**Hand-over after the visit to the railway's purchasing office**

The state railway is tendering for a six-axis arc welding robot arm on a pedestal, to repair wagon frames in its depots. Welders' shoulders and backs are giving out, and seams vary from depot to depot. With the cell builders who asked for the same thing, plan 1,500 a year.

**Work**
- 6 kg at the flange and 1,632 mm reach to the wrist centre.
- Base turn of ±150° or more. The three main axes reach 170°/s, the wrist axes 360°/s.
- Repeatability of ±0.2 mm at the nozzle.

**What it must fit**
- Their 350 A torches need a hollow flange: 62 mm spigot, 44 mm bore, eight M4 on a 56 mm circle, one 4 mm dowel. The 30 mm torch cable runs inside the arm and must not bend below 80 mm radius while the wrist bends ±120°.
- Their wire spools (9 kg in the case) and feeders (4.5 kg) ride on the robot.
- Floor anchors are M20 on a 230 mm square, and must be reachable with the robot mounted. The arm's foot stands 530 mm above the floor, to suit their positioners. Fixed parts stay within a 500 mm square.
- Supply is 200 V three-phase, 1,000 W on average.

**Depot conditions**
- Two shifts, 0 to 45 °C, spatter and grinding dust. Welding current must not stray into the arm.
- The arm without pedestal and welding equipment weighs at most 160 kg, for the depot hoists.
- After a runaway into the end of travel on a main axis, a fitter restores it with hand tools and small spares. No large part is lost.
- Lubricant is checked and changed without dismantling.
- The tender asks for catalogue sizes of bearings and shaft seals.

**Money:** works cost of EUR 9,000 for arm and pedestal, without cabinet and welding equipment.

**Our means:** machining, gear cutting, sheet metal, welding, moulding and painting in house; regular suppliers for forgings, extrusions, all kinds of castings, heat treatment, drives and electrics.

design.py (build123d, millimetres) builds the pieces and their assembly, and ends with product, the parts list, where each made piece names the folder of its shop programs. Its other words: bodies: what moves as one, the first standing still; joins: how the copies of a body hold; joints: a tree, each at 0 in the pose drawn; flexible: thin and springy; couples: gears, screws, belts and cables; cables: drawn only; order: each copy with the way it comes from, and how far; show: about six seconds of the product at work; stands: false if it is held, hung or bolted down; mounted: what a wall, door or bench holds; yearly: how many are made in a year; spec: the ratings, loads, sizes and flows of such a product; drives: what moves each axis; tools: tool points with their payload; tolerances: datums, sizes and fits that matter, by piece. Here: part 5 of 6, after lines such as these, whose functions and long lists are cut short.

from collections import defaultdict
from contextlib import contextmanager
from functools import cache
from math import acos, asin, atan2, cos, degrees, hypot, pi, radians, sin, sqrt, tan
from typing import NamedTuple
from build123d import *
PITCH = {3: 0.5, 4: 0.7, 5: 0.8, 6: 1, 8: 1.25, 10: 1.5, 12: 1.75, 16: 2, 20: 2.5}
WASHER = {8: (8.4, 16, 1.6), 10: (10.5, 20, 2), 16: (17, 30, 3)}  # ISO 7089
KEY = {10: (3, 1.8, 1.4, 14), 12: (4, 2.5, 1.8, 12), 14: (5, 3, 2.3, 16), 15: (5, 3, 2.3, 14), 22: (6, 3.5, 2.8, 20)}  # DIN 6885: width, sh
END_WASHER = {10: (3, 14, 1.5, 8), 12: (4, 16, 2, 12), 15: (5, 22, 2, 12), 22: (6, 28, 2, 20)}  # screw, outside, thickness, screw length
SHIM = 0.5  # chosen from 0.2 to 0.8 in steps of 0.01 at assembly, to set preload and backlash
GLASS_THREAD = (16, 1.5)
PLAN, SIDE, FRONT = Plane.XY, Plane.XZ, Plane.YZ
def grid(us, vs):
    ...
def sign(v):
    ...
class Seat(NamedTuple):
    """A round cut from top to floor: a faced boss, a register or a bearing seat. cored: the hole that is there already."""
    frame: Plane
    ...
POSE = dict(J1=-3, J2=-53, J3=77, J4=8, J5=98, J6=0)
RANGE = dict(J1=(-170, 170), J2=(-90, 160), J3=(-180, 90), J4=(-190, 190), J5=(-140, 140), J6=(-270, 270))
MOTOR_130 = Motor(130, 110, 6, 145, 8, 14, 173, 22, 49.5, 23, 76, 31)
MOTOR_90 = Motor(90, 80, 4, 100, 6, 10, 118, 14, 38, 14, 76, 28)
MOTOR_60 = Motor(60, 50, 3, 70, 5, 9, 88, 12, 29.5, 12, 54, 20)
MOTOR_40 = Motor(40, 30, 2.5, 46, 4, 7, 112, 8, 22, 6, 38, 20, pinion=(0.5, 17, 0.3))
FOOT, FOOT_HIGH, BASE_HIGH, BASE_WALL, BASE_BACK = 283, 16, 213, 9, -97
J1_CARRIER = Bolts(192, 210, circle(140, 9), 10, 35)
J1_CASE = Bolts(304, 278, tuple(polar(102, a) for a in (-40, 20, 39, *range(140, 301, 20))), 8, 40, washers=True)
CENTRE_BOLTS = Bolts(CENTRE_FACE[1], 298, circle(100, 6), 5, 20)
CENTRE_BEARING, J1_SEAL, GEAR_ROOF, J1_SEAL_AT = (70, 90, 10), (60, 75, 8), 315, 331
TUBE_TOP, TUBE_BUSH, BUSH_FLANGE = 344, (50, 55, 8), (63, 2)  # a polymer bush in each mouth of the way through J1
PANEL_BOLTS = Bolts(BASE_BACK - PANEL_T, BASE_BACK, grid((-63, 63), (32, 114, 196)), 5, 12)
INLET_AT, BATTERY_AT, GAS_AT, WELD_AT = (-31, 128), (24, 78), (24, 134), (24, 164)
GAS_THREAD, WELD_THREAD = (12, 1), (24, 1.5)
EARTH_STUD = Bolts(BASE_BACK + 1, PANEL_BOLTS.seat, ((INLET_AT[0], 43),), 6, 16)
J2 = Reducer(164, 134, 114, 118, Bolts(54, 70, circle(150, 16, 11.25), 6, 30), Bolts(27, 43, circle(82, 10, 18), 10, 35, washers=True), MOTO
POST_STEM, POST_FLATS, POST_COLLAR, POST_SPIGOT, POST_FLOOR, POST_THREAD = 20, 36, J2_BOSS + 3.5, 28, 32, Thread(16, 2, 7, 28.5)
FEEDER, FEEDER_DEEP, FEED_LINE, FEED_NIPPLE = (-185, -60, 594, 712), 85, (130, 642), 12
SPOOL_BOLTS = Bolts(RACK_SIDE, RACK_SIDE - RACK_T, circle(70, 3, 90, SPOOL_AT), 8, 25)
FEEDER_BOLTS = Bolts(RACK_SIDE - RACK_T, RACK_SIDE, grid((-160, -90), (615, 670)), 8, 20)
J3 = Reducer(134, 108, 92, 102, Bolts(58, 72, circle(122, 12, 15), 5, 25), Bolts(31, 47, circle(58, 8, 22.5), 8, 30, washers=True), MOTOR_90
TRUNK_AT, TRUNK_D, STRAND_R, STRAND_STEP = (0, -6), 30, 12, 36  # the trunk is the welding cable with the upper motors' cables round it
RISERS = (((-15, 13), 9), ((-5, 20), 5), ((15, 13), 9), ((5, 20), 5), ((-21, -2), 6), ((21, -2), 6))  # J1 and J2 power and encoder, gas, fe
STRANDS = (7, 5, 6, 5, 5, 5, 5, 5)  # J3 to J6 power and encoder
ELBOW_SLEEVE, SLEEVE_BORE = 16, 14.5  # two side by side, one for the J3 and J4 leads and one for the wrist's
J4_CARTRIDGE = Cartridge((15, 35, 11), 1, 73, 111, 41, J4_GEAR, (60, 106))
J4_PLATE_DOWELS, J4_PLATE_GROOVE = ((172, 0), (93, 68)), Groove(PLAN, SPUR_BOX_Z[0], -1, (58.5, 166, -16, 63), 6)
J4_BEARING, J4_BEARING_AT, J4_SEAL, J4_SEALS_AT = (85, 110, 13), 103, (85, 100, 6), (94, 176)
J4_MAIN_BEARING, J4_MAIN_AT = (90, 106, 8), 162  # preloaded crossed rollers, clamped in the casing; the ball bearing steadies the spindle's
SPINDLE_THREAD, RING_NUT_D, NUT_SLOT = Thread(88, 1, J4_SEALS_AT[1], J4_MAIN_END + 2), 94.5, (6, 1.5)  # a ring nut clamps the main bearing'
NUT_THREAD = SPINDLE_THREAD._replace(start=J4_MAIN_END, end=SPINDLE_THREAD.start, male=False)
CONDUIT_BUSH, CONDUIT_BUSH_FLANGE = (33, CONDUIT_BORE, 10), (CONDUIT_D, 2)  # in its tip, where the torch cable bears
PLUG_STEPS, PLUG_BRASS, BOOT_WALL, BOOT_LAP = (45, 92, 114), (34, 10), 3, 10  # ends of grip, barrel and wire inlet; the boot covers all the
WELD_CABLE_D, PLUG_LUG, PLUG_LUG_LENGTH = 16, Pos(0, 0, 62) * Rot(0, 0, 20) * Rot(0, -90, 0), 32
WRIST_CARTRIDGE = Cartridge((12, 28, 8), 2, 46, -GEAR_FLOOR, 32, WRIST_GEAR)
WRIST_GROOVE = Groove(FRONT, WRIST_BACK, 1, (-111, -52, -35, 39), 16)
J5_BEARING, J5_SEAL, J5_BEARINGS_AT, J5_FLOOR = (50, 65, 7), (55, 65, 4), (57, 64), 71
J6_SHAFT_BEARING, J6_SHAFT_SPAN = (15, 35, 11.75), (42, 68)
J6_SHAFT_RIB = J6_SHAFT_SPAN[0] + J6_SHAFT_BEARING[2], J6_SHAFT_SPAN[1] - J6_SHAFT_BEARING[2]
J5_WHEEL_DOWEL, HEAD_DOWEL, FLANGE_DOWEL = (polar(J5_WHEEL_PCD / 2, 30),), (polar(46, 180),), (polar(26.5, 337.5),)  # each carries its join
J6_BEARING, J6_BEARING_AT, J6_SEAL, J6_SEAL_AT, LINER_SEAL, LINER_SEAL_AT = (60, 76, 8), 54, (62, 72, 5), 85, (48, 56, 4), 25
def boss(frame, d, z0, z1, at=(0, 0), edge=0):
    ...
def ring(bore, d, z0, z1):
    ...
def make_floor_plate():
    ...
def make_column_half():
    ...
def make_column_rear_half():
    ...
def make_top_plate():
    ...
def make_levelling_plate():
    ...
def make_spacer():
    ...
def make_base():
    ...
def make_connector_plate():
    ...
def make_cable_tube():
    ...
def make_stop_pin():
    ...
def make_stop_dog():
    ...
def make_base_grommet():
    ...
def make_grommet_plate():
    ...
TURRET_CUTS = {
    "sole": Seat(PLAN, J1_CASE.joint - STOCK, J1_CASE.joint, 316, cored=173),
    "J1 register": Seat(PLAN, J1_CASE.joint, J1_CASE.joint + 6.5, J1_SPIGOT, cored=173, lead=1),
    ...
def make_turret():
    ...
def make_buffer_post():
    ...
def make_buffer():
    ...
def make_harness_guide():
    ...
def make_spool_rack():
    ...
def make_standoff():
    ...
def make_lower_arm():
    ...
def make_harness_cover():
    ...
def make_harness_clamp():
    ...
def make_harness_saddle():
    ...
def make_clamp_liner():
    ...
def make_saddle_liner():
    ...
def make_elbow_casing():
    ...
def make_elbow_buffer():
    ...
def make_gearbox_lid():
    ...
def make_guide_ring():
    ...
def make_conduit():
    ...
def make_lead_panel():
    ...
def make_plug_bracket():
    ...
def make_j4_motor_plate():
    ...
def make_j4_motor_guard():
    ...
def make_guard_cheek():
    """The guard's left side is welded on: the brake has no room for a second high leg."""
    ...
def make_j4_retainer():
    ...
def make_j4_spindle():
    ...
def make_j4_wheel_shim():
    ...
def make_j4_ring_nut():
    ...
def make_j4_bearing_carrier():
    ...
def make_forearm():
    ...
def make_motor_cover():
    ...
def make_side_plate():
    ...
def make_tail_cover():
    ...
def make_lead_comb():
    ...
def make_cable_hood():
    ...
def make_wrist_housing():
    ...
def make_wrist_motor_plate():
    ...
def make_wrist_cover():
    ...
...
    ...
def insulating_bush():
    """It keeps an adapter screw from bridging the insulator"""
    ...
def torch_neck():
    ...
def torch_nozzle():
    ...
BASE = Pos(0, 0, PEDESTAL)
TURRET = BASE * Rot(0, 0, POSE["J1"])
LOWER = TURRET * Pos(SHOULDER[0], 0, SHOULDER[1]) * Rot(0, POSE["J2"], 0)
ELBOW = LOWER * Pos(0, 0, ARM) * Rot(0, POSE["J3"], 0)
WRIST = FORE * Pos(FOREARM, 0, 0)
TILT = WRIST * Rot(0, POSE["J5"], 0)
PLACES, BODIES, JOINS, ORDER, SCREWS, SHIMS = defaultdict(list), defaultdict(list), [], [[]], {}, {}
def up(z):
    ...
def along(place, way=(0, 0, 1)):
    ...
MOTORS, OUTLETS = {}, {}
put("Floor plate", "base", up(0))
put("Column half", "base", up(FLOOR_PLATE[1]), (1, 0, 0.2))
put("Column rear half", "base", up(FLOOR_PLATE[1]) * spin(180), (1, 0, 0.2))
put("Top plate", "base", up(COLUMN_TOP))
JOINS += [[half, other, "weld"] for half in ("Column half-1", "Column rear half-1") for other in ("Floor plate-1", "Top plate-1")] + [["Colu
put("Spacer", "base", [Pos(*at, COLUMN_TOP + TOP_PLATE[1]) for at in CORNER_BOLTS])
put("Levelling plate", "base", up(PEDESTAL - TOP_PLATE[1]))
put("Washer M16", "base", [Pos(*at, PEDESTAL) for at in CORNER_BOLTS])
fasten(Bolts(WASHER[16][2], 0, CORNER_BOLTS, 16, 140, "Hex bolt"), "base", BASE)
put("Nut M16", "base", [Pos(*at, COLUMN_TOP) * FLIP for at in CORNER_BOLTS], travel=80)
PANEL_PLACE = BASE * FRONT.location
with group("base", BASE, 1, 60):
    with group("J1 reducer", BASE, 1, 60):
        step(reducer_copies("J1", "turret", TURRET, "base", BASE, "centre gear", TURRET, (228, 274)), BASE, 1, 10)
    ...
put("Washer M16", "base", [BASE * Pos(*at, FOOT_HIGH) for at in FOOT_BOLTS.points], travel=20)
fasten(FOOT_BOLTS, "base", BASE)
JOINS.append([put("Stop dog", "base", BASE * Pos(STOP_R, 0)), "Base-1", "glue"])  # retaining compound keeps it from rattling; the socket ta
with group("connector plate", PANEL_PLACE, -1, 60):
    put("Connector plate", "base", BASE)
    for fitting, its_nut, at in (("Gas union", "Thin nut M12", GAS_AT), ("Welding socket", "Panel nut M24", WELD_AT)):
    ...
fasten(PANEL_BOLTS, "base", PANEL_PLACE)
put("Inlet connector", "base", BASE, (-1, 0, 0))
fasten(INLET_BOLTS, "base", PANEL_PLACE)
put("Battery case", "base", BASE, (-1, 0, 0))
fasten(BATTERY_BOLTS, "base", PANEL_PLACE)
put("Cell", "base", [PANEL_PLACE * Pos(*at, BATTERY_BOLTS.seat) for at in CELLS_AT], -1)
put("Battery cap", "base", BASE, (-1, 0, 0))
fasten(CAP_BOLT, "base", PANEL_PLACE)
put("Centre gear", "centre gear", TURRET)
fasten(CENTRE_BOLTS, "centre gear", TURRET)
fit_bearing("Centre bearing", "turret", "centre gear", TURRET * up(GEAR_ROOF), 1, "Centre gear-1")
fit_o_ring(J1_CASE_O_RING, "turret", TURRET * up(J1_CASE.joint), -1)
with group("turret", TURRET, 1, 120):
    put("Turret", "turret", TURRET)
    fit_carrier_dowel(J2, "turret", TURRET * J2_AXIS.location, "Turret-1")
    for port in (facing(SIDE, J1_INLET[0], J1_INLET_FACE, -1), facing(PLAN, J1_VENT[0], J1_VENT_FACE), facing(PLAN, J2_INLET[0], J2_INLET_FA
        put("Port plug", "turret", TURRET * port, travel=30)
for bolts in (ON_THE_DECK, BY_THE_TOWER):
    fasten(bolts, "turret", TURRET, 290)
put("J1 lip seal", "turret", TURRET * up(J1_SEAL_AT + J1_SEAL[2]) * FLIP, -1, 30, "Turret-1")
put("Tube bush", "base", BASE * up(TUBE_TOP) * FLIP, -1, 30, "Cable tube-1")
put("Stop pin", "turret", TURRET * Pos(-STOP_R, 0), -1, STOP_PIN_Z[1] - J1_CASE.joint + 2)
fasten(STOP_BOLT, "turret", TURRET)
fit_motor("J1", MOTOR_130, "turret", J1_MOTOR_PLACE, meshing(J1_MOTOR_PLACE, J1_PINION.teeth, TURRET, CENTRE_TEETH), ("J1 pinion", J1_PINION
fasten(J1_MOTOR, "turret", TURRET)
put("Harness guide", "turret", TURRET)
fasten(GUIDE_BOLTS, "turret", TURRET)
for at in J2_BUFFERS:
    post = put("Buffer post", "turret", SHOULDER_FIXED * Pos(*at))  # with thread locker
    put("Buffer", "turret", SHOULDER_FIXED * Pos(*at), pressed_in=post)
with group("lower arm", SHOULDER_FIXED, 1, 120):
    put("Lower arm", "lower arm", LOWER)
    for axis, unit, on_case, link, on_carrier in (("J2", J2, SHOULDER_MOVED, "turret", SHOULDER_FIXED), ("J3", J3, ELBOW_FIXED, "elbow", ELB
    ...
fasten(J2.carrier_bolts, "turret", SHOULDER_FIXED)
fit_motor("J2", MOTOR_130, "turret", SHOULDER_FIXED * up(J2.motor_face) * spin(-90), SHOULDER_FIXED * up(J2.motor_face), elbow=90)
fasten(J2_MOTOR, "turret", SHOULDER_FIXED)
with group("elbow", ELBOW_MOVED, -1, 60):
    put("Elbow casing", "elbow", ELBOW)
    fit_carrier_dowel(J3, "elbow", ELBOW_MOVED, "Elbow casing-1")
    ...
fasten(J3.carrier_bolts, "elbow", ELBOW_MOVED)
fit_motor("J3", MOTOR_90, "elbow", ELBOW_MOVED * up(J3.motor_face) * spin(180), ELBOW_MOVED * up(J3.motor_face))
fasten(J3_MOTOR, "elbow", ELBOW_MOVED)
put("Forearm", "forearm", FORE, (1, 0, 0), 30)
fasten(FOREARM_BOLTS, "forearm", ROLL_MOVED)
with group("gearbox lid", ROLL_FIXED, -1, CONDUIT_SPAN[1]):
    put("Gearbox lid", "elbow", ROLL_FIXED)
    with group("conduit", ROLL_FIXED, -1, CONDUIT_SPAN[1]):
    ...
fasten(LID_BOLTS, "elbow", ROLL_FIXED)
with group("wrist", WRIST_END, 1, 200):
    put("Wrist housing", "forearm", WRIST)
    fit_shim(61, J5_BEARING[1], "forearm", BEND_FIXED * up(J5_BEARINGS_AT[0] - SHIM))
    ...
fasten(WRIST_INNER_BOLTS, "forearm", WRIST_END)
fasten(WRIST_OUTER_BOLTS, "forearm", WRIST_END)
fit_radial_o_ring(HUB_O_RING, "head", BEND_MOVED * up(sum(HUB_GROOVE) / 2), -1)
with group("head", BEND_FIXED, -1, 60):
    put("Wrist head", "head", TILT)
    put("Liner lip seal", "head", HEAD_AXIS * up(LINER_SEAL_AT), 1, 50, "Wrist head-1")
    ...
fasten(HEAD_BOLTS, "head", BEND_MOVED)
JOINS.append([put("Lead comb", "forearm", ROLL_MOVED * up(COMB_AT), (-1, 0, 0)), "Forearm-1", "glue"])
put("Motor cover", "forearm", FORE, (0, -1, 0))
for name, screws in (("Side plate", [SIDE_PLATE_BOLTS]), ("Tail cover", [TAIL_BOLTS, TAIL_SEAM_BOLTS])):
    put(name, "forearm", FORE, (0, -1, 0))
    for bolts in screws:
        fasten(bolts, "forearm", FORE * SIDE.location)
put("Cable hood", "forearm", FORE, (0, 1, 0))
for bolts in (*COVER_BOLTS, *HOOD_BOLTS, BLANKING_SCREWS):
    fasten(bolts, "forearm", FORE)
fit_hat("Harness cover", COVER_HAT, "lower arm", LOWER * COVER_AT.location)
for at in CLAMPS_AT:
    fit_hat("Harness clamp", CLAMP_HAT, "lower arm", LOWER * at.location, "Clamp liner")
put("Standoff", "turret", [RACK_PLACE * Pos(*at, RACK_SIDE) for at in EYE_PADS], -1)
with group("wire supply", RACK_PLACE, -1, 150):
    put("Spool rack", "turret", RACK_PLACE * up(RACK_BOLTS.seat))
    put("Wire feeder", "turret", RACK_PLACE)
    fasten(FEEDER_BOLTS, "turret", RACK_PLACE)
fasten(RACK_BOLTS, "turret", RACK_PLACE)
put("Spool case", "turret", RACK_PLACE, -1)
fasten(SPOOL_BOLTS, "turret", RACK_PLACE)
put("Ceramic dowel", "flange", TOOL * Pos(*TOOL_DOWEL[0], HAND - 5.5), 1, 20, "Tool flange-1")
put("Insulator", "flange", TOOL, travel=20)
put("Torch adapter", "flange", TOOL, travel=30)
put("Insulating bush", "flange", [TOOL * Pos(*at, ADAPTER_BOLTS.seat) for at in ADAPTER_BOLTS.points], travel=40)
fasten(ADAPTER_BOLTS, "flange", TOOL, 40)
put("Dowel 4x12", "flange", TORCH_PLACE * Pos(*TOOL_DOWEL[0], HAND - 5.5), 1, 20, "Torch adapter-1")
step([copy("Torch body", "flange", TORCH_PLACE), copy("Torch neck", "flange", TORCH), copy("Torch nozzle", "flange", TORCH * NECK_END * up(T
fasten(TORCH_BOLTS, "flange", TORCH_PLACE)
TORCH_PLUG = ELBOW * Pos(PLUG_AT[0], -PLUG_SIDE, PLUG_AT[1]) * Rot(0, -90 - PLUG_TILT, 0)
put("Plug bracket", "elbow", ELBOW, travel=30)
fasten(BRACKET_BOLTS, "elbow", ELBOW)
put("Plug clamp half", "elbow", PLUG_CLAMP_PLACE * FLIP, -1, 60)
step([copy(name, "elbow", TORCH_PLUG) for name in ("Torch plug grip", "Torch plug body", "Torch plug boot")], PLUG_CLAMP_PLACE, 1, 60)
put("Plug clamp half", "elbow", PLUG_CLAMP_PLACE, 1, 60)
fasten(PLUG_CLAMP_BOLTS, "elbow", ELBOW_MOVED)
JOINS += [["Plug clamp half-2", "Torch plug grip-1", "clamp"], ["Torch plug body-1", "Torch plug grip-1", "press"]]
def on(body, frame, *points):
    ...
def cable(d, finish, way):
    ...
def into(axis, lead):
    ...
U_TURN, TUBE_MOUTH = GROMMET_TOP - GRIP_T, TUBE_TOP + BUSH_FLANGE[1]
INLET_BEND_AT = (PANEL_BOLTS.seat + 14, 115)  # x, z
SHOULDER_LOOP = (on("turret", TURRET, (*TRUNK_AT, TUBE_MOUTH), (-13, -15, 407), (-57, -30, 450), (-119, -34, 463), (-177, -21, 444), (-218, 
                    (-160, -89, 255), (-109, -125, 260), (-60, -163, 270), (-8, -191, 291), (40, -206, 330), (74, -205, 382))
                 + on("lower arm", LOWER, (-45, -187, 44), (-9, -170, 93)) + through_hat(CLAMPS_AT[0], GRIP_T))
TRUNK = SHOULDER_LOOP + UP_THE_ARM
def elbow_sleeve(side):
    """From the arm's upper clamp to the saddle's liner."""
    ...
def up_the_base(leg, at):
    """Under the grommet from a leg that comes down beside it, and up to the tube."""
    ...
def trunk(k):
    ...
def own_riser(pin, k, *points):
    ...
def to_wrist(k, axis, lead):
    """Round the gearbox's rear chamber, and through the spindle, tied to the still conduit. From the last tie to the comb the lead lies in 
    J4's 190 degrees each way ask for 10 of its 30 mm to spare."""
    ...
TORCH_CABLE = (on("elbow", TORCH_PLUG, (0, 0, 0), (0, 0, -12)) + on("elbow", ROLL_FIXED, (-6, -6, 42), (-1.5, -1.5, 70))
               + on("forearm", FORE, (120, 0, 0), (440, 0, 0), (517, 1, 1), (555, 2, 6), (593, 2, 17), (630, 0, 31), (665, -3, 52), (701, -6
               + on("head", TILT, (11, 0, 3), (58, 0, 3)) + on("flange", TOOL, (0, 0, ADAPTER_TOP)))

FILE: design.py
# The wire hose has a PTFE liner and stands free of the harness, in one bow of 1.4 m and R 150 or more. With the torch cable the wire turns through 550 degrees:
# 10 N at the tip asks 37 N of the feeder, and 68 N with a worn liner's friction of 0.2.
WIRE_HOSE = (on("turret", TURRET, (FEEDER[1] + FEED_NIPPLE, *FEED_LINE), (-28, 131, 643), (48, 155, 658))
             + on("lower arm", LOWER, (177, 221, 184), (226, 303, 213), (236, 371, 285), (211, 406, 376), (174, 415, 468), (131, 405, 558))
             + on("elbow", ELBOW, (-111, 339, 69), (-188, 278, 51), (-240, 193, 46), (-241, 95, 63), (-188, 17, 97))
             + on("elbow", TORCH_PLUG, (0, 0, PLUG_STEPS[2] + BOOT_LAP), (0, 0, PLUG_STEPS[2])))
SPOOL_HOSE = on("turret", TURRET, (-158, 239, 350), (-244, 232, 354), (-313, 212, 402), (-349, 186, 476), (-337, 159, 557), (-280, 138, 619), (-217, 131, 641), (FEEDER[0] - FEED_NIPPLE, *FEED_LINE))
AIR_HOSE = on("head", TILT, (-20, 4, 2), (-8, 4, 40)) + on("head", WRIST, (72, 0, -34), (98, 0, -92), (110, 0, -190), (107, 0, -297))
# The welding cable is tied along the elbow's sleeves, and crosses the arm's plane beside the saddle, where the arm never comes.
WELDING_CABLE = (on("base", BASE, (PANEL_BOLTS.seat + 26, *WELD_AT), (-52, 29, 164), (-31, 43, 160), (-14, 62, 149), (-1, 79, 127), (7, 90, 96)) + up_the_base((10, 93), TRUNK_AT) + TRUNK
                 + on("lower arm", LOWER, (5, -171, 576), (6, -200, 606), (6, -241, 619))
                 + on("elbow", ELBOW, (2, -278, 19), (40, -291, 34), (73, -273, 54), (89, -236, 71), (97, -194, 80), (100, -151, 85), (99, -107, 86), (70, -74, 94), (34, -49, 103), (-12, -38, 99))
                 + on("elbow", TORCH_PLUG * PLUG_LUG, (0, 0, PLUG_LUG_LENGTH + BOOT_LAP), (0, 0, PLUG_LUG_LENGTH)))
J1_POWER = own_riser(0, 0, (-19, 14, 382), (-47, 29, 398), (-75, 50, 391), (-100, 76, 384), (-119, 101, 400)) + into("J1", "power")
J2_POWER = own_riser(2, 2, (24, 17, 376), (45, 29, 391), (67, 49, 386), (71, 74, 370), (73, 101, 358), (73, 127, 342)) + into("J2", "power")
POWER, SIGNAL, SLEEVE = "black rubber", "#30343a rubber", "#7d7f86 rubber"
CABLES = [
    cable(9, POWER, J1_POWER),
    cable(5, SIGNAL, own_riser(1, 1, (-14, 27, 378), (-30, 37, 408), (-48, 49, 436), (-76, 77, 486), (-87, 93, 513), (-81, 102, 531)) + into("J1", "encoder")),
    cable(9, POWER, J2_POWER),
    cable(5, SIGNAL, own_riser(3, 3, (22, 32, 366), (45, 52, 373), (65, 73, 375), (83, 97, 372), (118, 143, 363), (138, 168, 362)) + into("J2", "encoder")),
    cable(4, POWER, J1_POWER[-5:-4] + on("turret", TURRET, (-88, 62, 395), (-94, 70, 410), (-96, 79, 425), (-98, 96, 431)) + into("J1", "brake")),
    cable(4, POWER, J2_POWER[-7:-6] + on("turret", TURRET, (71, 37, 381), (90, 31, 363)) + into("J2", "brake")),
    cable(STRANDS[0], POWER, trunk(0) + on("elbow", ELBOW, (130, -60, 72), (149, -47, 52), (143, -45, 22), (129, -45, -5), (112, -44, -31), (88, -42, -51), (58, -34, -58), (0, -16, -58), (-32, -6, -54), (-58, 4, -38), (-78, 15, -14)) + into("J3", "power")),
    cable(STRANDS[1], SIGNAL, trunk(1) + on("elbow", ELBOW, (131, -57, 63), (143, -37, 43), (136, -38, 12), (119, -38, -16), (100, -36, -42), (75, -34, -62), (45, -24, -69), (-8, 13, -64), (-54, 56, -47), (-87, 102, -15), (-82, 117, -4)) + into("J3", "encoder")),
    cable(STRANDS[2], POWER, trunk(2) + on("elbow", ELBOW, (134, -68, 72), (145, -56, 60), (148, -53, 40), (138, -53, 23), (125, -53, 8), (111, -52, -5), (96, -48, -17)) + into("J4", "power")),
    cable(STRANDS[3], SIGNAL, trunk(3) + on("elbow", ELBOW, (142, -68, 73), (146, -62, 53), (142, -60, 32), (134, -59, 12), (123, -56, -7), (110, -53, -23), (96, -45, -38)) + into("J4", "encoder")),
    *(cable(STRANDS[k + 4], (POWER, SIGNAL)[k % 2], to_wrist(k, axis, lead)) for k, (axis, lead) in enumerate(grid(("J5", "J6"), ("power", "encoder")))),
    cable(3, "red rubber", on("base", BASE, (CELL_FLOOR + 3, BATTERY_AT[0], 96), (-44, 24, 100), (-42, 20, 111), (-52, 10, 118), (-66, -4, 115), (-73, -17, 105), (-78, -25, 98), (INLET_BEND_AT[0], -28, 95))),
    cable(WELD_CABLE_D, POWER, WELDING_CABLE),
    cable(6, "#2a62c8 rubber", on("base", BASE, (PANEL_BOLTS.seat + 16, *GAS_AT), (-62, 28, 132), (-44, 37, 118), (-38, 43, 94)) + up_the_base((-38, 44), RISERS[4][0])
          + on("turret", TURRET, (*RISERS[4][0], TUBE_MOUTH), (-35, 10, 383), (-50, 29, 417), (-66, 50, 449), (-96, 93, 514), (-111, 114, 547), (-122, 130, FEEDER[2] - 10), (-122, 130, FEEDER[2]))),
    cable(6, POWER, own_riser(4, 5, (6, 11, 384), (-16, 27, 418), (-36, 42, 451), (-57, 62, 484), (-74, 84, 516), (-88, 110, 550), (-100, 130, FEEDER[2] - 10), (-100, 130, FEEDER[2]))),
    cable(4, "#7aa82a rubber", on("base", PANEL_PLACE * Pos(*EARTH_STUD.points[0], BASE_BACK), (0, 20, 2.5), (0, 26, 8), (0, 29, 18), (0, 37, 29), (0, 50, 30), (0, 58, 20), (0, 59, 10))),
    cable(10, POWER, WIRE_HOSE),
    cable(7, POWER, SPOOL_HOSE),
    cable(34, SLEEVE, SHOULDER_LOOP[1:-1]),
    *(cable(ELBOW_SLEEVE, SLEEVE, elbow_sleeve(side)) for side in (-1, 1)),
    cable(30, POWER, TORCH_CABLE),
    cable(7, POWER, AIR_HOSE),
]


def copies(name, piece):
    return [place * piece for place in PLACES[name]]


if __name__ == "__main__":
    assembly = Compound(children=[
        *copies("Floor plate", make_floor_plate()),  # Floor plate
        *copies("Column half", make_column_half()),  # Column half
        *copies("Column rear half", make_column_rear_half()),  # Column rear half
        *copies("Top plate", make_top_plate()),  # Top plate
        *copies("Spacer", make_spacer()),  # Spacer
        *copies("Levelling plate", make_levelling_plate()),  # Levelling plate
        *copies("Cable tube", make_cable_tube()),  # Cable tube
        *copies("Base", make_base()),  # Base
        *copies("Base grommet", make_base_grommet()),  # Base grommet
        *copies("Grommet plate", make_grommet_plate()),  # Grommet plate
        *copies("Stop pin", make_stop_pin()),  # Stop pin
        *copies("Connector plate", make_connector_plate()),  # Connector plate
        *copies("Centre gear", make_centre_gear()),  # Centre gear
        *copies("Turret", make_turret()),  # Turret
        *copies("Stop dog", make_stop_dog()),  # Stop dog
        *copies("J1 pinion", make_j1_pinion()),  # J1 pinion
        *copies("Harness guide", make_harness_guide()),  # Harness guide
        *copies("Buffer post", make_buffer_post()),  # Buffer post
        *copies("Buffer", make_buffer()),  # Buffer
        *copies("Lower arm", make_lower_arm()),  # Lower arm
        *copies("Elbow casing", make_elbow_casing()),  # Elbow casing
        *copies("Elbow buffer", make_elbow_buffer()),  # Elbow buffer
        *copies("J4 retainer", make_j4_retainer()),  # J4 retainer
        *copies("J4 spindle", make_j4_spindle()),  # J4 spindle
        *copies("J4 wheel shim", make_j4_wheel_shim()),  # J4 wheel shim
        *copies("J4 ring nut", make_j4_ring_nut()),  # J4 ring nut
        *copies("J4 hypoid wheel", make_j4_hypoid_wheel()),  # J4 hypoid wheel
        *copies("J4 bearing carrier", make_j4_bearing_carrier()),  # J4 bearing carrier
        *copies("J4 hypoid pinion", make_j4_hypoid_pinion()),  # J4 hypoid pinion

        *copies("J4 cartridge", make_j4_cartridge()),  # J4 cartridge
        *copies("J4 gear", make_j4_gear()),  # J4 gear
        *copies("J4 motor plate", make_j4_motor_plate()),  # J4 motor plate
        *copies("J4 pinion", make_j4_pinion()),  # J4 pinion
        *copies("J4 motor guard", make_j4_motor_guard()),  # J4 motor guard
        *copies("Guard cheek", make_guard_cheek()),  # Guard cheek
        *copies("Harness saddle", make_harness_saddle()),  # Harness saddle
        *copies("Saddle liner", make_saddle_liner()),  # Saddle liner
        *copies("Forearm", make_forearm()),  # Forearm
        *copies("Gearbox lid", make_gearbox_lid()),  # Gearbox lid
        *copies("Guide ring", make_guide_ring()),  # Guide ring
        *copies("Conduit", make_conduit()),  # Conduit
        *copies("Lead panel", make_lead_panel()),  # Lead panel
        *copies("Wrist housing", make_wrist_housing()),  # Wrist housing
        *copies("J5 retainer", make_j5_retainer()),  # J5 retainer
        *copies("J5 hub", make_j5_hub()),  # J5 hub
        *copies("Bevel gear shaft", make_bevel_gear_shaft()),  # Bevel gear shaft
        *copies("J5 hypoid wheel", make_j5_hypoid_wheel()),  # J5 hypoid wheel
        *copies("J6 hypoid wheel", make_j6_hypoid_wheel()),  # J6 hypoid wheel
        *copies("J5 hypoid pinion", make_j5_hypoid_pinion()),  # J5 hypoid pinion
        *copies("Wrist cartridge", make_wrist_cartridge()),  # Wrist cartridge
        *copies("J6 hypoid pinion", make_j6_hypoid_pinion()),  # J6 hypoid pinion
        *copies("Cartridge clamp", make_cartridge_clamp()),  # Cartridge clamp
        *copies("Wrist gear", make_wrist_gear()),  # Wrist gear
        *copies("Wrist motor plate", make_wrist_motor_plate()),  # Wrist motor plate
        *copies("Wrist cover", make_wrist_cover()),  # Wrist cover
        *copies("Wrist head", make_wrist_head()),  # Wrist head
        *copies("Bevel ring gear", make_bevel_ring_gear()),  # Bevel ring gear
        *copies("Wrist liner", make_wrist_liner()),  # Wrist liner
        *copies("J6 nose", make_j6_nose()),  # J6 nose
        *copies("Tool flange", make_tool_flange()),  # Tool flange
        *copies("Lead comb", make_lead_comb()),  # Lead comb
        *copies("Motor cover", make_motor_cover()),  # Motor cover
        *copies("Side plate", make_side_plate()),  # Side plate
        *copies("Tail cover", make_tail_cover()),  # Tail cover
        *copies("Cable hood", make_cable_hood()),  # Cable hood
        *copies("Harness cover", make_harness_cover()),  # Harness cover
        *copies("Harness clamp", make_harness_clamp()),  # Harness clamp
        *copies("Clamp liner", make_clamp_liner()),  # Clamp liner
        *copies("Standoff", make_standoff()),  # Standoff
        *copies("Spool rack", make_spool_rack()),  # Spool rack
        *copies("Insulator", make_insulator()),  # Insulator
        *copies("Torch adapter", make_torch_adapter()),  # Torch adapter
        *copies("Plug bracket", make_plug_bracket()),  # Plug bracket
        *copies("J1 reducer case", j1_reducer_parts()["case"]),  # J1 reducer case
        *copies("J1 reducer carrier", j1_reducer_parts()["carrier"]),  # J1 reducer carrier
        *copies("J1 reducer input gear", j1_reducer_parts()["input gear"]),  # J1 reducer input gear
        *copies("J1 reducer main bearing", j1_reducer_parts()["main bearing"]),  # J1 reducer main bearing
        *copies("J1 reducer disc", j1_reducer_parts()["disc"]),  # J1 reducer disc
        *copies("Motor 130 stator", motor_parts(MOTOR_130)["stator"]),  # Motor 130 stator
        *copies("Motor 130 frame", motor_parts(MOTOR_130)["frame"]),  # Motor 130 frame
        *copies("Motor 130 brake", motor_parts(MOTOR_130)["brake"]),  # Motor 130 brake
        *copies("Motor 130 encoder", motor_parts(MOTOR_130)["encoder"]),  # Motor 130 encoder
        *copies("Motor 130 encoder board", motor_parts(MOTOR_130)["encoder board"]),  # Motor 130 encoder board
        *copies("Motor 130 bearing", motor_parts(MOTOR_130)["bearing"]),  # Motor 130 bearing
        *copies("Motor 130 shaft seal", motor_parts(MOTOR_130)["shaft seal"]),  # Motor 130 shaft seal
        *copies("Motor 130 rotor", motor_parts(MOTOR_130)["rotor"]),  # Motor 130 rotor
        *copies("J2 reducer case", reducer_parts(J2)["case"]),  # J2 reducer case
        *copies("J2 reducer carrier", reducer_parts(J2)["carrier"]),  # J2 reducer carrier
        *copies("J2 reducer input gear", reducer_parts(J2)["input gear"]),  # J2 reducer input gear
        *copies("J2 reducer main bearing", reducer_parts(J2)["main bearing"]),  # J2 reducer main bearing
        *copies("J2 reducer disc", reducer_parts(J2)["disc"]),  # J2 reducer disc
        *copies("J3 reducer case", reducer_parts(J3)["case"]),  # J3 reducer case
        *copies("J3 reducer carrier", reducer_parts(J3)["carrier"]),  # J3 reducer carrier
        *copies("J3 reducer input gear", reducer_parts(J3)["input gear"]),  # J3 reducer input gear
        *copies("J3 reducer main bearing", reducer_parts(J3)["main bearing"]),  # J3 reducer main bearing
        *copies("J3 reducer disc", reducer_parts(J3)["disc"]),  # J3 reducer disc
        *copies("Motor 60 stator", motor_parts(MOTOR_60)["stator"]),  # Motor 60 stator
        *copies("Motor 60 frame", motor_parts(MOTOR_60)["frame"]),  # Motor 60 frame
        *copies("Motor 60 brake", motor_parts(MOTOR_60)["brake"]),  # Motor 60 brake
        *copies("Motor 60 encoder", motor_parts(MOTOR_60)["encoder"]),  # Motor 60 encoder
        *copies("Motor 60 encoder board", motor_parts(MOTOR_60)["encoder board"]),  # Motor 60 encoder board
        *copies("Motor 60 bearing", motor_parts(MOTOR_60)["bearing"]),  # Motor 60 bearing
        *copies("Motor 60 shaft seal", motor_parts(MOTOR_60)["shaft seal"]),  # Motor 60 shaft seal
        *copies("Motor 60 rotor", motor_parts(MOTOR_60)["rotor"]),  # Motor 60 rotor
        *copies("Motor 90 stator", motor_parts(MOTOR_90)["stator"]),  # Motor 90 stator
        *copies("Motor 90 frame", motor_parts(MOTOR_90)["frame"]),  # Motor 90 frame
        *copies("Motor 90 brake", motor_parts(MOTOR_90)["brake"]),  # Motor 90 brake
        *copies("Motor 90 encoder", motor_parts(MOTOR_90)["encoder"]),  # Motor 90 encoder
        *copies("Motor 90 encoder board", motor_parts(MOTOR_90)["encoder board"]),  # Motor 90 encoder board
        *copies("Motor 90 bearing", motor_parts(MOTOR_90)["bearing"]),  # Motor 90 bearing
        *copies("Motor 90 shaft seal", motor_parts(MOTOR_90)["shaft seal"]),  # Motor 90 shaft seal
        *copies("Motor 90 rotor", motor_parts(MOTOR_90)["rotor"]),  # Motor 90 rotor
        *copies("Motor 40 stator", motor_parts(MOTOR_40)["stator"]),  # Motor 40 stator
        *copies("Motor 40 frame", motor_parts(MOTOR_40)["frame"]),  # Motor 40 frame
        *copies("Motor 40 brake", motor_parts(MOTOR_40)["brake"]),  # Motor 40 brake
        *copies("Motor 40 encoder", motor_parts(MOTOR_40)["encoder"]),  # Motor 40 encoder
        *copies("Motor 40 encoder board", motor_parts(MOTOR_40)["encoder board"]),  # Motor 40 encoder board
        *copies("Motor 40 bearing", motor_parts(MOTOR_40)["bearing"]),  # Motor 40 bearing
        *copies("Motor 40 shaft seal", motor_parts(MOTOR_40)["shaft seal"]),  # Motor 40 shaft seal
        *copies("Motor 40 rotor", motor_parts(MOTOR_40)["rotor"]),  # Motor 40 rotor
        *copies("Centre bearing outer ring", outer_ring(CENTRE_BEARING)),  # Centre bearing outer ring
        *copies("Centre bearing inner ring", inner_ring(CENTRE_BEARING)),  # Centre bearing inner ring
        *copies("J4 main bearing outer ring", outer_ring(J4_MAIN_BEARING)),  # J4 main bearing outer ring
        *copies("J4 main bearing inner ring", inner_ring(J4_MAIN_BEARING)),  # J4 main bearing inner ring
        *copies("J4 bearing outer ring", outer_ring(J4_BEARING)),  # J4 bearing outer ring
        *copies("J4 bearing inner ring", inner_ring(J4_BEARING)),  # J4 bearing inner ring
        *copies("J4 pinion bearing outer ring", outer_ring(J4_CARTRIDGE.bearing)),  # J4 pinion bearing outer ring
        *copies("J4 pinion bearing inner ring", inner_ring(J4_CARTRIDGE.bearing)),  # J4 pinion bearing inner ring
        *copies("J5 bearing outer ring", outer_ring(J5_BEARING)),  # J5 bearing outer ring
        *copies("J5 bearing inner ring", inner_ring(J5_BEARING)),  # J5 bearing inner ring
        *copies("Bevel shaft bearing outer ring", outer_ring(J6_SHAFT_BEARING)),  # Bevel shaft bearing outer ring
        *copies("Bevel shaft bearing inner ring", inner_ring(J6_SHAFT_BEARING)),  # Bevel shaft bearing inner ring
        *copies("Wrist pinion bearing outer ring", outer_ring(WRIST_CARTRIDGE.bearing)),  # Wrist pinion bearing outer ring
        *copies("Wrist pinion bearing inner ring", inner_ring(WRIST_CARTRIDGE.bearing)),  # Wrist pinion bearing inner ring
        *copies("J6 bearing outer ring", outer_ring(J6_BEARING)),  # J6 bearing outer ring
        *copies("J6 bearing inner ring", inner_ring(J6_BEARING)),  # J6 bearing inner ring
        *copies("Washer M16", washer(16)),  # Washer M16
        *copies("Nut M16", nut(16, 24, 14.8)),  # Nut M16
        *copies("O-ring 71.5x1.5", o_ring(71.5, 1.5)),  # O-ring 71.5x1.5
        *copies("O-ring 158x2.5", o_ring(158, 2.5)),  # O-ring 158x2.5
        *copies("O-ring 10x2", o_ring(10, 2)),  # O-ring 10x2
        *copies("Dowel 6x16", dowel(6, 16)),  # Dowel 6x16
        *copies("Gas union", gas_union()),  # Gas union
        *copies("Thin nut M12", nut(12, 18, 6)),  # Thin nut M12
        *copies("Weld nut M5", nut(5, 10, 4)),  # Weld nut M5
        *copies("Welding socket", welding_socket()),  # Welding socket
        *copies("Panel nut M24", nut(24, 30, 6)),  # Panel nut M24
        *copies("Earth lug", earth_lug()),  # Earth lug
        *copies("Nut M6", nut(6, 10, 5.2)),  # Nut M6
        *copies("Inlet connector", inlet_connector()),  # Inlet connector
        *copies("Battery case", battery_case()),  # Battery case
        *copies("Cell", boss(PLAN, CELL[0], 0, CELL[1], edge=1)),  # Cell
        *copies("Battery cap", battery_cap()),  # Battery cap
        *copies("O-ring 186x2.5", o_ring(186, 2.5)),  # O-ring 186x2.5
        *copies("Port plug", port_plug()),  # Port plug
        *copies("Washer M8", washer(8)),  # Washer M8
        *copies("J1 lip seal", lip_seal(J1_SEAL)),  # J1 lip seal
        *copies("O-ring 115x2.5", o_ring(115, 2.5)),  # O-ring 115x2.5
        *copies("Key 6", key(22)),  # Key 6
        *copies("End washer 6", end_washer(22)),  # End washer 6
        *copies("Power plug", angled_plug("Power plug")),  # Power plug
        *copies("Encoder plug", m12_plug()),  # Encoder plug
        *copies("Brake plug", angled_plug("Brake plug")),  # Brake plug
        *copies("Tube bush", cable_bush(TUBE_BUSH, BUSH_FLANGE)),  # Tube bush
        *copies("Conduit bush", cable_bush(CONDUIT_BUSH, CONDUIT_BUSH_FLANGE)),  # Conduit bush
        *copies("O-ring 137x2", o_ring(137, 2)),  # O-ring 137x2
        *copies("O-ring 100x2", o_ring(100, 2)),  # O-ring 100x2
        *copies("O-ring 111x1.5", o_ring(111, 1.5)),  # O-ring 111x1.5
        *copies("O-ring 78x2", o_ring(78, 2)),  # O-ring 78x2
        *copies("Washer M10", washer(10)),  # Washer M10
        *copies("Shim 101x106", shim(101, 106)),  # Shim 101x106
        *copies("O-ring 132.5x2", o_ring(132.5, 2)),  # O-ring 132.5x2
        *copies("Shim 104x110", shim(104, 110)),  # Shim 104x110
        *copies("J4 lip seal", lip_seal(J4_SEAL)),  # J4 lip seal
        *copies("Shim 15x20", shim(15, 20)),  # Shim 15x20
        *copies("Key 4", key(12)),  # Key 4
        *copies("End washer 4", end_washer(12)),  # End washer 4
        *copies("J4 plate O-ring", laid_o_ring(J4_PLATE_GROOVE)),  # J4 plate O-ring
        *copies("O-ring 53x1.5", o_ring(53, 1.5)),  # O-ring 53x1.5
        *copies("Motor plug", m12_plug()),  # Motor plug
        *copies("Sight glass", sight_glass()),  # Sight glass
        *copies("O-ring 83x2", o_ring(83, 2)),  # O-ring 83x2
        *copies("Key 5", key(14)),  # Key 5
        *copies("Elbow plug", angled_plug("Elbow plug")),  # Elbow plug
        *copies("Cable tie", cable_tie()),  # Cable tie
        *copies("Lead grommet", lead_grommet()),  # Lead grommet
        *copies("Shim 61x65", shim(61, 65)),  # Shim 61x65
        *copies("J5 lip seal", lip_seal(J5_SEAL)),  # J5 lip seal
        *copies("Dowel 4x12", dowel(4, 12)),  # Dowel 4x12
        *copies("Bearing spacer", ring(J6_WHEEL_BORE + 0.1, 21, *J6_SHAFT_RIB)),  # Bearing spacer
        *copies("Shim 15x21", shim(15, 21)),  # Shim 15x21
        *copies("Wheel key", key(J6_WHEEL_BORE, square_end=True)),  # Wheel key
        *copies("Shim 50x55", shim(50, 55)),  # Shim 50x55
        *copies("End washer 5", end_washer(J6_WHEEL_BORE)),  # End washer 5
        *copies("Shim 12x16", shim(12, 16)),  # Shim 12x16
        *copies("Key 3", key(10)),  # Key 3
        *copies("End washer 3", end_washer(10)),  # End washer 3
        *copies("Dowel 5x24", dowel(5, 24)),  # Dowel 5x24
        *copies("Wrist O-ring", laid_o_ring(WRIST_GROOVE)),  # Wrist O-ring
        *copies("O-ring 32x1.5", o_ring(32, 1.5)),  # O-ring 32x1.5
        *copies("O-ring 84x1.5", o_ring(84, 1.5)),  # O-ring 84x1.5
        *copies("O-ring 81.5x1.5", o_ring(81.5, 1.5)),  # O-ring 81.5x1.5
        *copies("Liner lip seal", lip_seal(LINER_SEAL)),  # Liner lip seal
        *copies("Shim 72x76", shim(72, 76)),  # Shim 72x76
        *copies("Dowel 3x10", dowel(3, 10)),  # Dowel 3x10
        *copies("O-ring 76x1", o_ring(76, 1)),  # O-ring 76x1
        *copies("O-ring 58x1", o_ring(58, 1)),  # O-ring 58x1
        *copies("J6 lip seal", lip_seal(J6_SEAL)),  # J6 lip seal
        *copies("Wire feeder", wire_feeder()),  # Wire feeder
        *copies("Spool case", spool_case()),  # Spool case
        *copies("Ceramic dowel", dowel(4, 16)),  # Ceramic dowel
        *copies("Torch body", torch_body()),  # Torch body
        *copies("Torch neck", torch_neck()),  # Torch neck
        *copies("Torch nozzle", torch_nozzle()),  # Torch nozzle
        *copies("Insulating bush", insulating_bush()),  # Insulating bush
        *copies("Plug clamp half", plug_clamp_half()),  # Plug clamp half
        *copies("Torch plug grip", plug_grip()),  # Torch plug grip
        *copies("Torch plug body", plug_body()),  # Torch plug body
        *copies("Torch plug boot", plug_boot()),  # Torch plug boot
        *copies("Button screw M4x8", screw("Button screw", 4, 8)),  # Button screw M4x8
        *copies("Button screw M4x10", screw("Button screw", 4, 10)),  # Button screw M4x10
        *copies("Button screw M6x6", screw("Button screw", 6, 6)),  # Button screw M6x6
        *copies("Cap screw M3x8", screw("Cap screw", 3, 8)),  # Cap screw M3x8
        *copies("Cap screw M3x30", screw("Cap screw", 3, 30)),  # Cap screw M3x30
        *copies("Cap screw M4x10", screw("Cap screw", 4, 10)),  # Cap screw M4x10
        *copies("Cap screw M4x12", screw("Cap screw", 4, 12)),  # Cap screw M4x12
        *copies("Cap screw M4x16", screw("Cap screw", 4, 16)),  # Cap screw M4x16
        *copies("Cap screw M4x25", screw("Cap screw", 4, 25)),  # Cap screw M4x25
        *copies("Cap screw M5x12", screw("Cap screw", 5, 12)),  # Cap screw M5x12
        *copies("Cap screw M5x16", screw("Cap screw", 5, 16)),  # Cap screw M5x16
        *copies("Cap screw M5x20", screw("Cap screw", 5, 20)),  # Cap screw M5x20
        *copies("Cap screw M5x25", screw("Cap screw", 5, 25)),  # Cap screw M5x25
        *copies("Cap screw M5x30", screw("Cap screw", 5, 30)),  # Cap screw M5x30
        *copies("Cap screw M5x90", screw("Cap screw", 5, 90)),  # Cap screw M5x90
        *copies("Cap screw M6x12", screw("Cap screw", 6, 12)),  # Cap screw M6x12
        *copies("Cap screw M6x16", screw("Cap screw", 6, 16)),  # Cap screw M6x16
        *copies("Cap screw M6x20", screw("Cap screw", 6, 20)),  # Cap screw M6x20
        *copies("Cap screw M6x30", screw("Cap screw", 6, 30)),  # Cap screw M6x30
        *copies("Cap screw M6x60", screw("Cap screw", 6, 60)),  # Cap screw M6x60
        *copies("Cap screw M8x16", screw("Cap screw", 8, 16)),  # Cap screw M8x16
        *copies("Cap screw M8x20", screw("Cap screw", 8, 20)),  # Cap screw M8x20
        *copies("Cap screw M8x25", screw("Cap screw", 8, 25)),  # Cap screw M8x25
        *copies("Cap screw M8x30", screw("Cap screw", 8, 30)),  # Cap screw M8x30
        *copies("Cap screw M8x40", screw("Cap screw", 8, 40)),  # Cap screw M8x40
        *copies("Cap screw M8x60", screw("Cap screw", 8, 60)),  # Cap screw M8x60
        *copies("Cap screw M10x25", screw("Cap screw", 10, 25)),  # Cap screw M10x25
        *copies("Cap screw M10x35", screw("Cap screw", 10, 35)),  # Cap screw M10x35
        *copies("Cap screw M10x70", screw("Cap screw", 10, 70)),  # Cap screw M10x70
        *copies("Countersunk screw M3x8", screw("Countersunk screw", 3, 8)),  # Countersunk screw M3x8
        *copies("Countersunk screw M4x12", screw("Countersunk screw", 4, 12)),  # Countersunk screw M4x12
        *copies("Countersunk screw M4x16", screw("Countersunk screw", 4, 16)),  # Countersunk screw M4x16
        *copies("Hex bolt M16x40", screw("Hex bolt", 16, 40)),  # Hex bolt M16x40
        *copies("Hex bolt M16x140", screw("Hex bolt", 16, 140)),  # Hex bolt M16x140
    ])

# ================================================================ product
YELLOW, GREY, BLACK, OILED = "#e2be14 paint", "#4a4b4f paint", "#1d1d1e paint", "blackened steel"
CAST, PLATE, SHEET, GEAR, SHAFT, ALLOY = "aluminium A356", "mild steel S235", "steel DC01", "case-hardening steel 16MnCr5", "steel C45", "aluminium 6061-T6"
TEMPERED = "alloy steel 42CrMo4"  # bought quenched and tempered, 30 HRC
STANDARD = {"Cap screw": "ISO4762", "Button screw": "ISO7380", "Countersunk screw": "ISO10642", "Hex bolt": "ISO4017"}


def made(material, finish, *names):
    return {name: {"folder": name.lower().replace(" ", "_"), "material": material, "finish": finish} | ({"threads": PLANNED[name]} if name in PLANNED else {}) for name in names}


def bought(what, grams, finish="steel", material="steel", threads=()):
    return {"bought": what, "grams": grams, "finish": finish, "material": material} | ({"threads": list(threads)} if threads else {})


def female(holes):
    m, depth = holes.thread
    ends = holes.top, holes.top - sign(holes.top - holes.floor) * depth
    return [{"male": False, "d": m, "pitch": PITCH[m], "from": holes.frame.from_local_coords((*at, ends[0])), "to": holes.frame.from_local_coords((*at, ends[1]))} for at in holes.points]


def thread(d, pitch, length, place=Location(), male=True):
    return {"male": male, "d": d, "pitch": pitch, "from": place.position, "to": (place * up(length)).position}


PLANNED = {name: [thread(t.d, t.pitch, t.end - t.start, up(t.start), t.male)] for name, t in (("Buffer post", POST_THREAD), ("J4 spindle", SPINDLE_THREAD), ("J4 ring nut", NUT_THREAD))}
PLANNED["Turret"] = female(TURRET_CUTS["post threads"])


def motor_pieces(m, rating, grams):
    name, unit = f"Motor {m.side} ", f"AC servo motor, {m.side} flange, 200 V, {rating}, absolute encoder, FKM oil seal on the shaft"
    stubs = {part: [thread(*SOCKET_THREAD[plug], place) for plug, place in sockets_on(m, part)] for part in ("frame", "encoder")}
    end = female(shaft_end_cuts(m.shaft, m.shoulder, m.reach)["end thread"]) if m.shaft in END_WASHER else ()
    parts = {"frame": (0.22, BLACK, "aluminium", stubs["frame"]), "stator": (0.37, "copper", "steel"), "rotor": (0.22, "steel", "steel", end), "brake": (0.14, OILED, "steel"), "bearing": (0.01, "steel", "steel"),
             "encoder": (0.025, "#c8281e plastic", "PBT-GF30", stubs["encoder"]), "encoder board": (0.005, "#1d6b36 plastic", "FR4")}
    return {name + part: bought(unit, round(share * grams), *rest) for part, (share, *rest) in parts.items()} | {name + "shaft seal": bought(unit, m.seal[1] // 8, "black rubber", "rubber FKM")}


def reducer_pieces(axis, unit, grams, **threads):
    parts = {"case": (0.3, BLACK), "carrier": (0.47, OILED), "input gear": (0.05, "steel"), "main bearing": (0.02, "steel"), "disc": (0.07, "steel")}
    return {f"{axis} reducer {part}": bought(unit, round(share * grams), finish, threads=threads.get(part.split()[0], ())) for part, (share, finish) in parts.items()}


def bearing_pieces(name, kind, size, grams):
    return {f"{name} {part} ring": bought("%s, %g x %g x %g" % (kind, *size), round(share * grams)) for part, share in (("inner", 0.35), ("outer", 0.65))}


def seats(cuts, *more):
    """Bored seats are H7, and the large ones that are milled H8."""
    return {"general": "ISO 2768-mK", "features": [{"at": c.frame.from_local_coords((*c.at, (c.top + c.floor) / 2)), "d": c.d, "size": "H7" if c.d <= 100 else "H8"}
                                                   for c in cuts.values() if isinstance(c, Seat) and c.lead] + list(more)}


def spigot_and_dowel(d, z, dowel_z):
    """The ring gear's and the flange's, placed so closely that both go in at once."""
    return {"general": "ISO 2768-mK", "features": [{"at": (0, 0, z), "d": d, "position": 0.02}, {"at": (*FLANGE_DOWEL[0], dowel_z), "d": 3, "size": "H7", "position": 0.02}]}


def hinge(name, on, moves, place, way=(0, 0, 1)):
    travel = {"range": [end - POSE[name] for end in RANGE[name]]} if name in RANGE else {}
    return {"name": name, "type": "hinge", "on": on, "moves": moves, "at": place.position, "axis": along(place, way), **travel}


def couple(follows, drive, ratio, *between, **more):
    return {"follows": follows, "drive": drive, "ratio": ratio, "between": list(between), **more}


def drive(axis, rated, peak, speed, **more):
    return {"joint": axis, "by": MOTORS[axis]["by"], "rated": rated, "peak": peak, "speed": speed, "brake": True, **more}


def go_to(seconds, *angles, **more):
    return {"move": {axis: angle - POSE[axis] for axis, angle in zip(POSE, angles)}, "seconds": seconds, **more}


product = {
    "name": "Six-axis arc welding robot arm",
    "yearly": 1500,
    "pieces": {
        **made(PLATE, BLACK, "Floor plate", "Column half", "Column rear half", "Top plate", "Levelling plate"),
        **made(PLATE, "zinc steel", "Spacer", "Standoff", "Spool rack"),
        **made("ductile iron", GREY, "Base"),  # EN-GJS-500-7
        **made(SHEET, GREY, "Connector plate"),
        **made(CAST, YELLOW, "Turret", "Lower arm", "Elbow casing", "Forearm", "Wrist housing", "Wrist head"),  # heat treated to T6
        **made(ALLOY, YELLOW, "Gearbox lid", "J4 motor plate", "Wrist motor plate", "Wrist cover"),
        **made("aluminium 5052-H32", YELLOW, "Cable hood"),
        **made(SHEET, YELLOW, "Harness guide", "Harness clamp", "Harness saddle", "J4 motor guard", "Guard cheek", "Motor cover", "Side plate"),
        **made(SHEET, BLACK, "Harness cover", "Plug bracket", "Lead panel"),
        **made(SHEET, OILED, "J4 retainer", "J5 retainer"),
        **made("structural steel S355", OILED, "Cartridge clamp", "Stop pin"),
        **made(TEMPERED, OILED, "Stop dog", "Buffer post"),
        **made("aluminium 1050-H14", BLACK, "Buffer", "Elbow buffer"),
        **made("aluminium 5052-H32", "aluminium", "Grommet plate"),
        **made("spring steel", "steel", "J4 wheel shim"),
        **made(SHAFT, OILED, "Cable tube", "J4 spindle", "J4 ring nut", "J4 bearing carrier", "J4 cartridge", "Wrist cartridge", "J5 hub", "J6 nose", "Tool flange", "Torch adapter"),
        **made(SHAFT, BLACK, "Wrist liner"),
        **made(GEAR, "steel", "J1 pinion", "Centre gear", "J4 pinion", "J4 gear", "Wrist gear"),
        **made(TEMPERED, "steel", "Bevel gear shaft", "Bevel ring gear", "J4 hypoid pinion", "J5 hypoid pinion", "J6 hypoid pinion", "J4 hypoid wheel", "J5 hypoid wheel", "J6 hypoid wheel"),
        **made(ALLOY, "black anodised aluminium", "Guide ring", "Conduit"),
        **made("PC-ABS V0", "#e2be14 plastic", "Tail cover"),
        **made("rubber NBR", "black rubber", "Base grommet", "Clamp liner", "Saddle liner", "Lead comb"),
        **made("phenolic laminate", "#2b2b2e plastic", "Insulator"),
        **motor_pieces(MOTOR_130, "8 N m, 2.5 kW, 5000 rpm, brake 8 N m", 10000),
        **motor_pieces(MOTOR_90, "2 N m, 750 W, 5000 rpm, brake 3 N m", 3800),
        **motor_pieces(MOTOR_60, "1 N m, 400 W, 5000 rpm, brake 1.3 N m", 1500),
        **motor_pieces(MOTOR_40, "0.48 N m, 150 W, 6000 rpm, brake 0.5 N m, hardened pinion shaft", 800),
        **reducer_pieces("J1", "hollow cycloidal reducer with main bearings, 32.5:1, 490 N m", 14600, case=female(J1_CASE.tapped()), carrier=female(J1_CARRIER.tapped()), input=female(CENTRE_BOLTS.tapped())),
        **reducer_pieces("J2", "cycloidal reducer with main bearings and wide discs, 141:1, 560 N m", 8600, carrier=female(J2.carrier_bolts.tapped())),
        **reducer_pieces("J3", "cycloidal reducer with main bearings, 121:1, 245 N m", 3800, carrier=female(J3.carrier_bolts.tapped())),
        **bearing_pieces("Centre bearing", "ball bearing 6814", CENTRE_BEARING, 135),
        **bearing_pieces("J4 bearing", "ball bearing 6817", J4_BEARING, 265),
        **bearing_pieces("J4 main bearing", "preloaded crossed roller bearing RA9008", J4_MAIN_BEARING, 120),
        **bearing_pieces("J4 pinion bearing", "angular contact ball bearing 7202 B", J4_CARTRIDGE.bearing, 45),
        **bearing_pieces("Wrist pinion bearing", "angular contact ball bearing 7001 A, matched", WRIST_CARTRIDGE.bearing, 21),
        **bearing_pieces("J5 bearing", "angular contact ball bearing 71810", J5_BEARING, 50),
        **bearing_pieces("Bevel shaft bearing", "tapered roller bearing 30202 P5", J6_SHAFT_BEARING, 54),
        **bearing_pieces("J6 bearing", "crossed roller bearing RA6008", J6_BEARING, 90),
        **{name + " lip seal": bought("radial shaft seal FKM %g x %g x %g" % size, size[1] // 6, "black rubber", "rubber FKM")
           for name, size in (("J1", J1_SEAL), ("J4", J4_SEAL), ("J5", J5_SEAL), ("J6", J6_SEAL), ("Liner", LINER_SEAL))},  # the wrist's thin sections are moulded to order
        **{name: {"bought": name.replace("O-ring", "ORING")} for name in PLACES if name.startswith("O-ring")},
        "J4 plate O-ring": bought("O-ring NBR 70, bore 114, cord 1.5", 0.8, "black rubber", "rubber NBR"),
        "Wrist O-ring": bought("O-ring NBR 70, bore 74, cord 1.5", 0.5, "black rubber", "rubber NBR"),
        **{name: bought(f"shim ring {bore} x {outside} x {SHIM}, from a set in steps of 0.01", round((outside ** 2 - bore ** 2) / 325, 1)) for name, (bore, outside) in SHIMS.items()},
        **{name: {"bought": f"{STANDARD[kind]} M{m}x{length}"} for name, (kind, m, length) in SCREWS.items()},
        **{f"Key {w}": bought(f"parallel key DIN 6885 A {w} x {w} x {length}", round(w * w * length / 135, 1)) for d, (w, _, _, length) in KEY.items() if d != J6_WHEEL_BORE},
        "Wheel key": bought("parallel key DIN 6885 AB 5 x 5 x 14", 2.6),
        **{f"End washer {m}": bought(f"shaft end washer {m + 0.3} x {d} x {t}", round(d * d * t / 170)) for m, d, t, _ in END_WASHER.values()},
        **{f"Washer M{m}": {"bought": f"ISO7089 M{m}"} for m in WASHER},
        "Nut M16": {"bought": "ISO4032 M16"},
        "Nut M6": {"bought": "ISO4032 M6"},
        "Thin nut M12": {"bought": "ISO4035 M12x1"},
        "Weld nut M5": bought("weld nut DIN 929 M5", 2, YELLOW, threads=[thread(5, PITCH[5], 4, male=False)]),
        **{name: {"bought": name.replace("Dowel", "ISO2338")} for name in PLACES if name.startswith("Dowel")},
        "Power plug": bought("keyed angled motor plug M28, 3 poles and earth, 40 A", 150, "aluminium", "aluminium", [thread(28, 1.5, 13, male=False)]),
        "Elbow plug": bought("keyed angled motor plug M23, 5 poles and earth, 630 V 28 A", 90, "black plastic", "zinc", [thread(23, 1, 11, male=False)]),
        "Brake plug": bought("keyed angled brake plug M16, 3 poles, 250 V 5 A", 35, "aluminium", "aluminium", [thread(16, 1, 8, male=False)]),
        "Motor plug": bought("motor plug M12, M-coded, 5 poles and earth, 630 V 8 A", 15, "black plastic", "PA6", [thread(12, 1, 7, male=False)]),
        "Encoder plug": bought("screened encoder plug M12, A-coded, 8 poles", 15, "black plastic", "PA6", [thread(12, 1, 7, male=False)]),
        "Inlet connector": bought("heavy-duty modular connector 24B, bulkhead housing with latches, six modules: 2 x 4 poles 40 A, 8 poles 16 A, 12 poles 10 A, 2 x 25 poles 4 A", 600, "aluminium", "aluminium"),
        "Battery case": bought("panel battery holder for four C cells, 6 V", 70, "black plastic", "ABS", female(CAP_BOLT.tapped(FRONT))),
        "Battery cap": bought("battery holder cap with contact springs", 20, "black plastic", "ABS"),
        "Cell": bought("alkaline C cell LR14, 1.5 V, encoder backup", 68),
        "Gas union": bought("push-in bulkhead union M12 x 1 for 6 mm tube", 25, "brass", "brass", [thread(*GAS_THREAD, -14)]),
        "Welding socket": bought("insulated panel socket for welding cable, 13 mm pin, 400 A", 90, "black plastic", "PA6-GF30", [thread(*WELD_THREAD, -14)]),
        "Panel nut M24": bought("panel nut M24 x 1.5", 15, "brass", "brass", [thread(*WELD_THREAD, 6, male=False)]),

        "Earth lug": bought("crimp ring terminal M6, 4 mm2, protective earth", 3, "aluminium", "copper"),
        "Insulating bush": bought("insulating shoulder washer M4", 0.3, "black plastic", "PPS-GF40"),
        "Ceramic dowel": bought("insulating dowel pin 4 m6 x 16, zirconia", 1.2, "white plastic", "ceramic"),
        "Plug clamp half": bought("pipe clamp half DIN 3015-1, group 5, for 38", 25, "black plastic", "PP"),
        "Cable tie": bought("cable tie 3.6 x 200", 1, "black plastic", "PA6") | {"flexible": True},
        **{"Torch plug " + part: bought("MAG torch cable plug 350 A with wire and gas inlet, fully insulated", grams, finish, material)
           for part, grams, finish, material in (("grip", 70, "black plastic", "PA6-GF30"), ("body", 200, "brass", "brass"), ("boot", 30, "#c4c6c8 rubber", "silicone"))},
        "Sight glass": bought("oil sight glass M16 x 1.5 with its seal", 8, "#5a5048 plastic", "PA6", [thread(*GLASS_THREAD, -7)]),
        "Port plug": bought("low-head sealing plug M8 x 8", 5, OILED, threads=[thread(8, 1.25, -8)]),
        "Tube bush": bought("flanged polymer plain bush 50 x 55 x 10", 8, "#37383c plastic", "PA6-GF30"),
        "Conduit bush": bought("ribbed push-in cable bush for a tube 40 x 2", 2, "black plastic", "HDPE"),
        "Lead grommet": bought("cable grommet 12.5, for a hole of 16 in 2 mm sheet", 2, "black rubber", "rubber NBR"),
        "Bearing spacer": bought("spacer ring 15 x 21, matched to the preload of a 30202 pair", 3),
        "Spool case": bought("wire spool enclosure 300 with braked hub and a 7 kg spool", 9000, "#37383c plastic", "PP", female(SPOOL_BOLTS.tapped())),
        "Wire feeder": bought("robot wire feeder 42 V 100 W with gas valve, its four-roll drive insulated from the case", 4500, "#262b3a paint", "aluminium", female(FEEDER_BOLTS.tapped())),
        **{"Torch " + part: bought("MAG torch 350 A for a hollow wrist, 22 degree swan neck", grams, finish, material)
           for part, grams, finish, material in (("body", 450, "#2b2b2e paint", "aluminium"), ("neck", 200, "#2b2b2e paint", "copper"), ("nozzle", 90, "#4b4038 paint", "copper"))},
    },
    "bodies": dict(BODIES),
    "joins": JOINS,
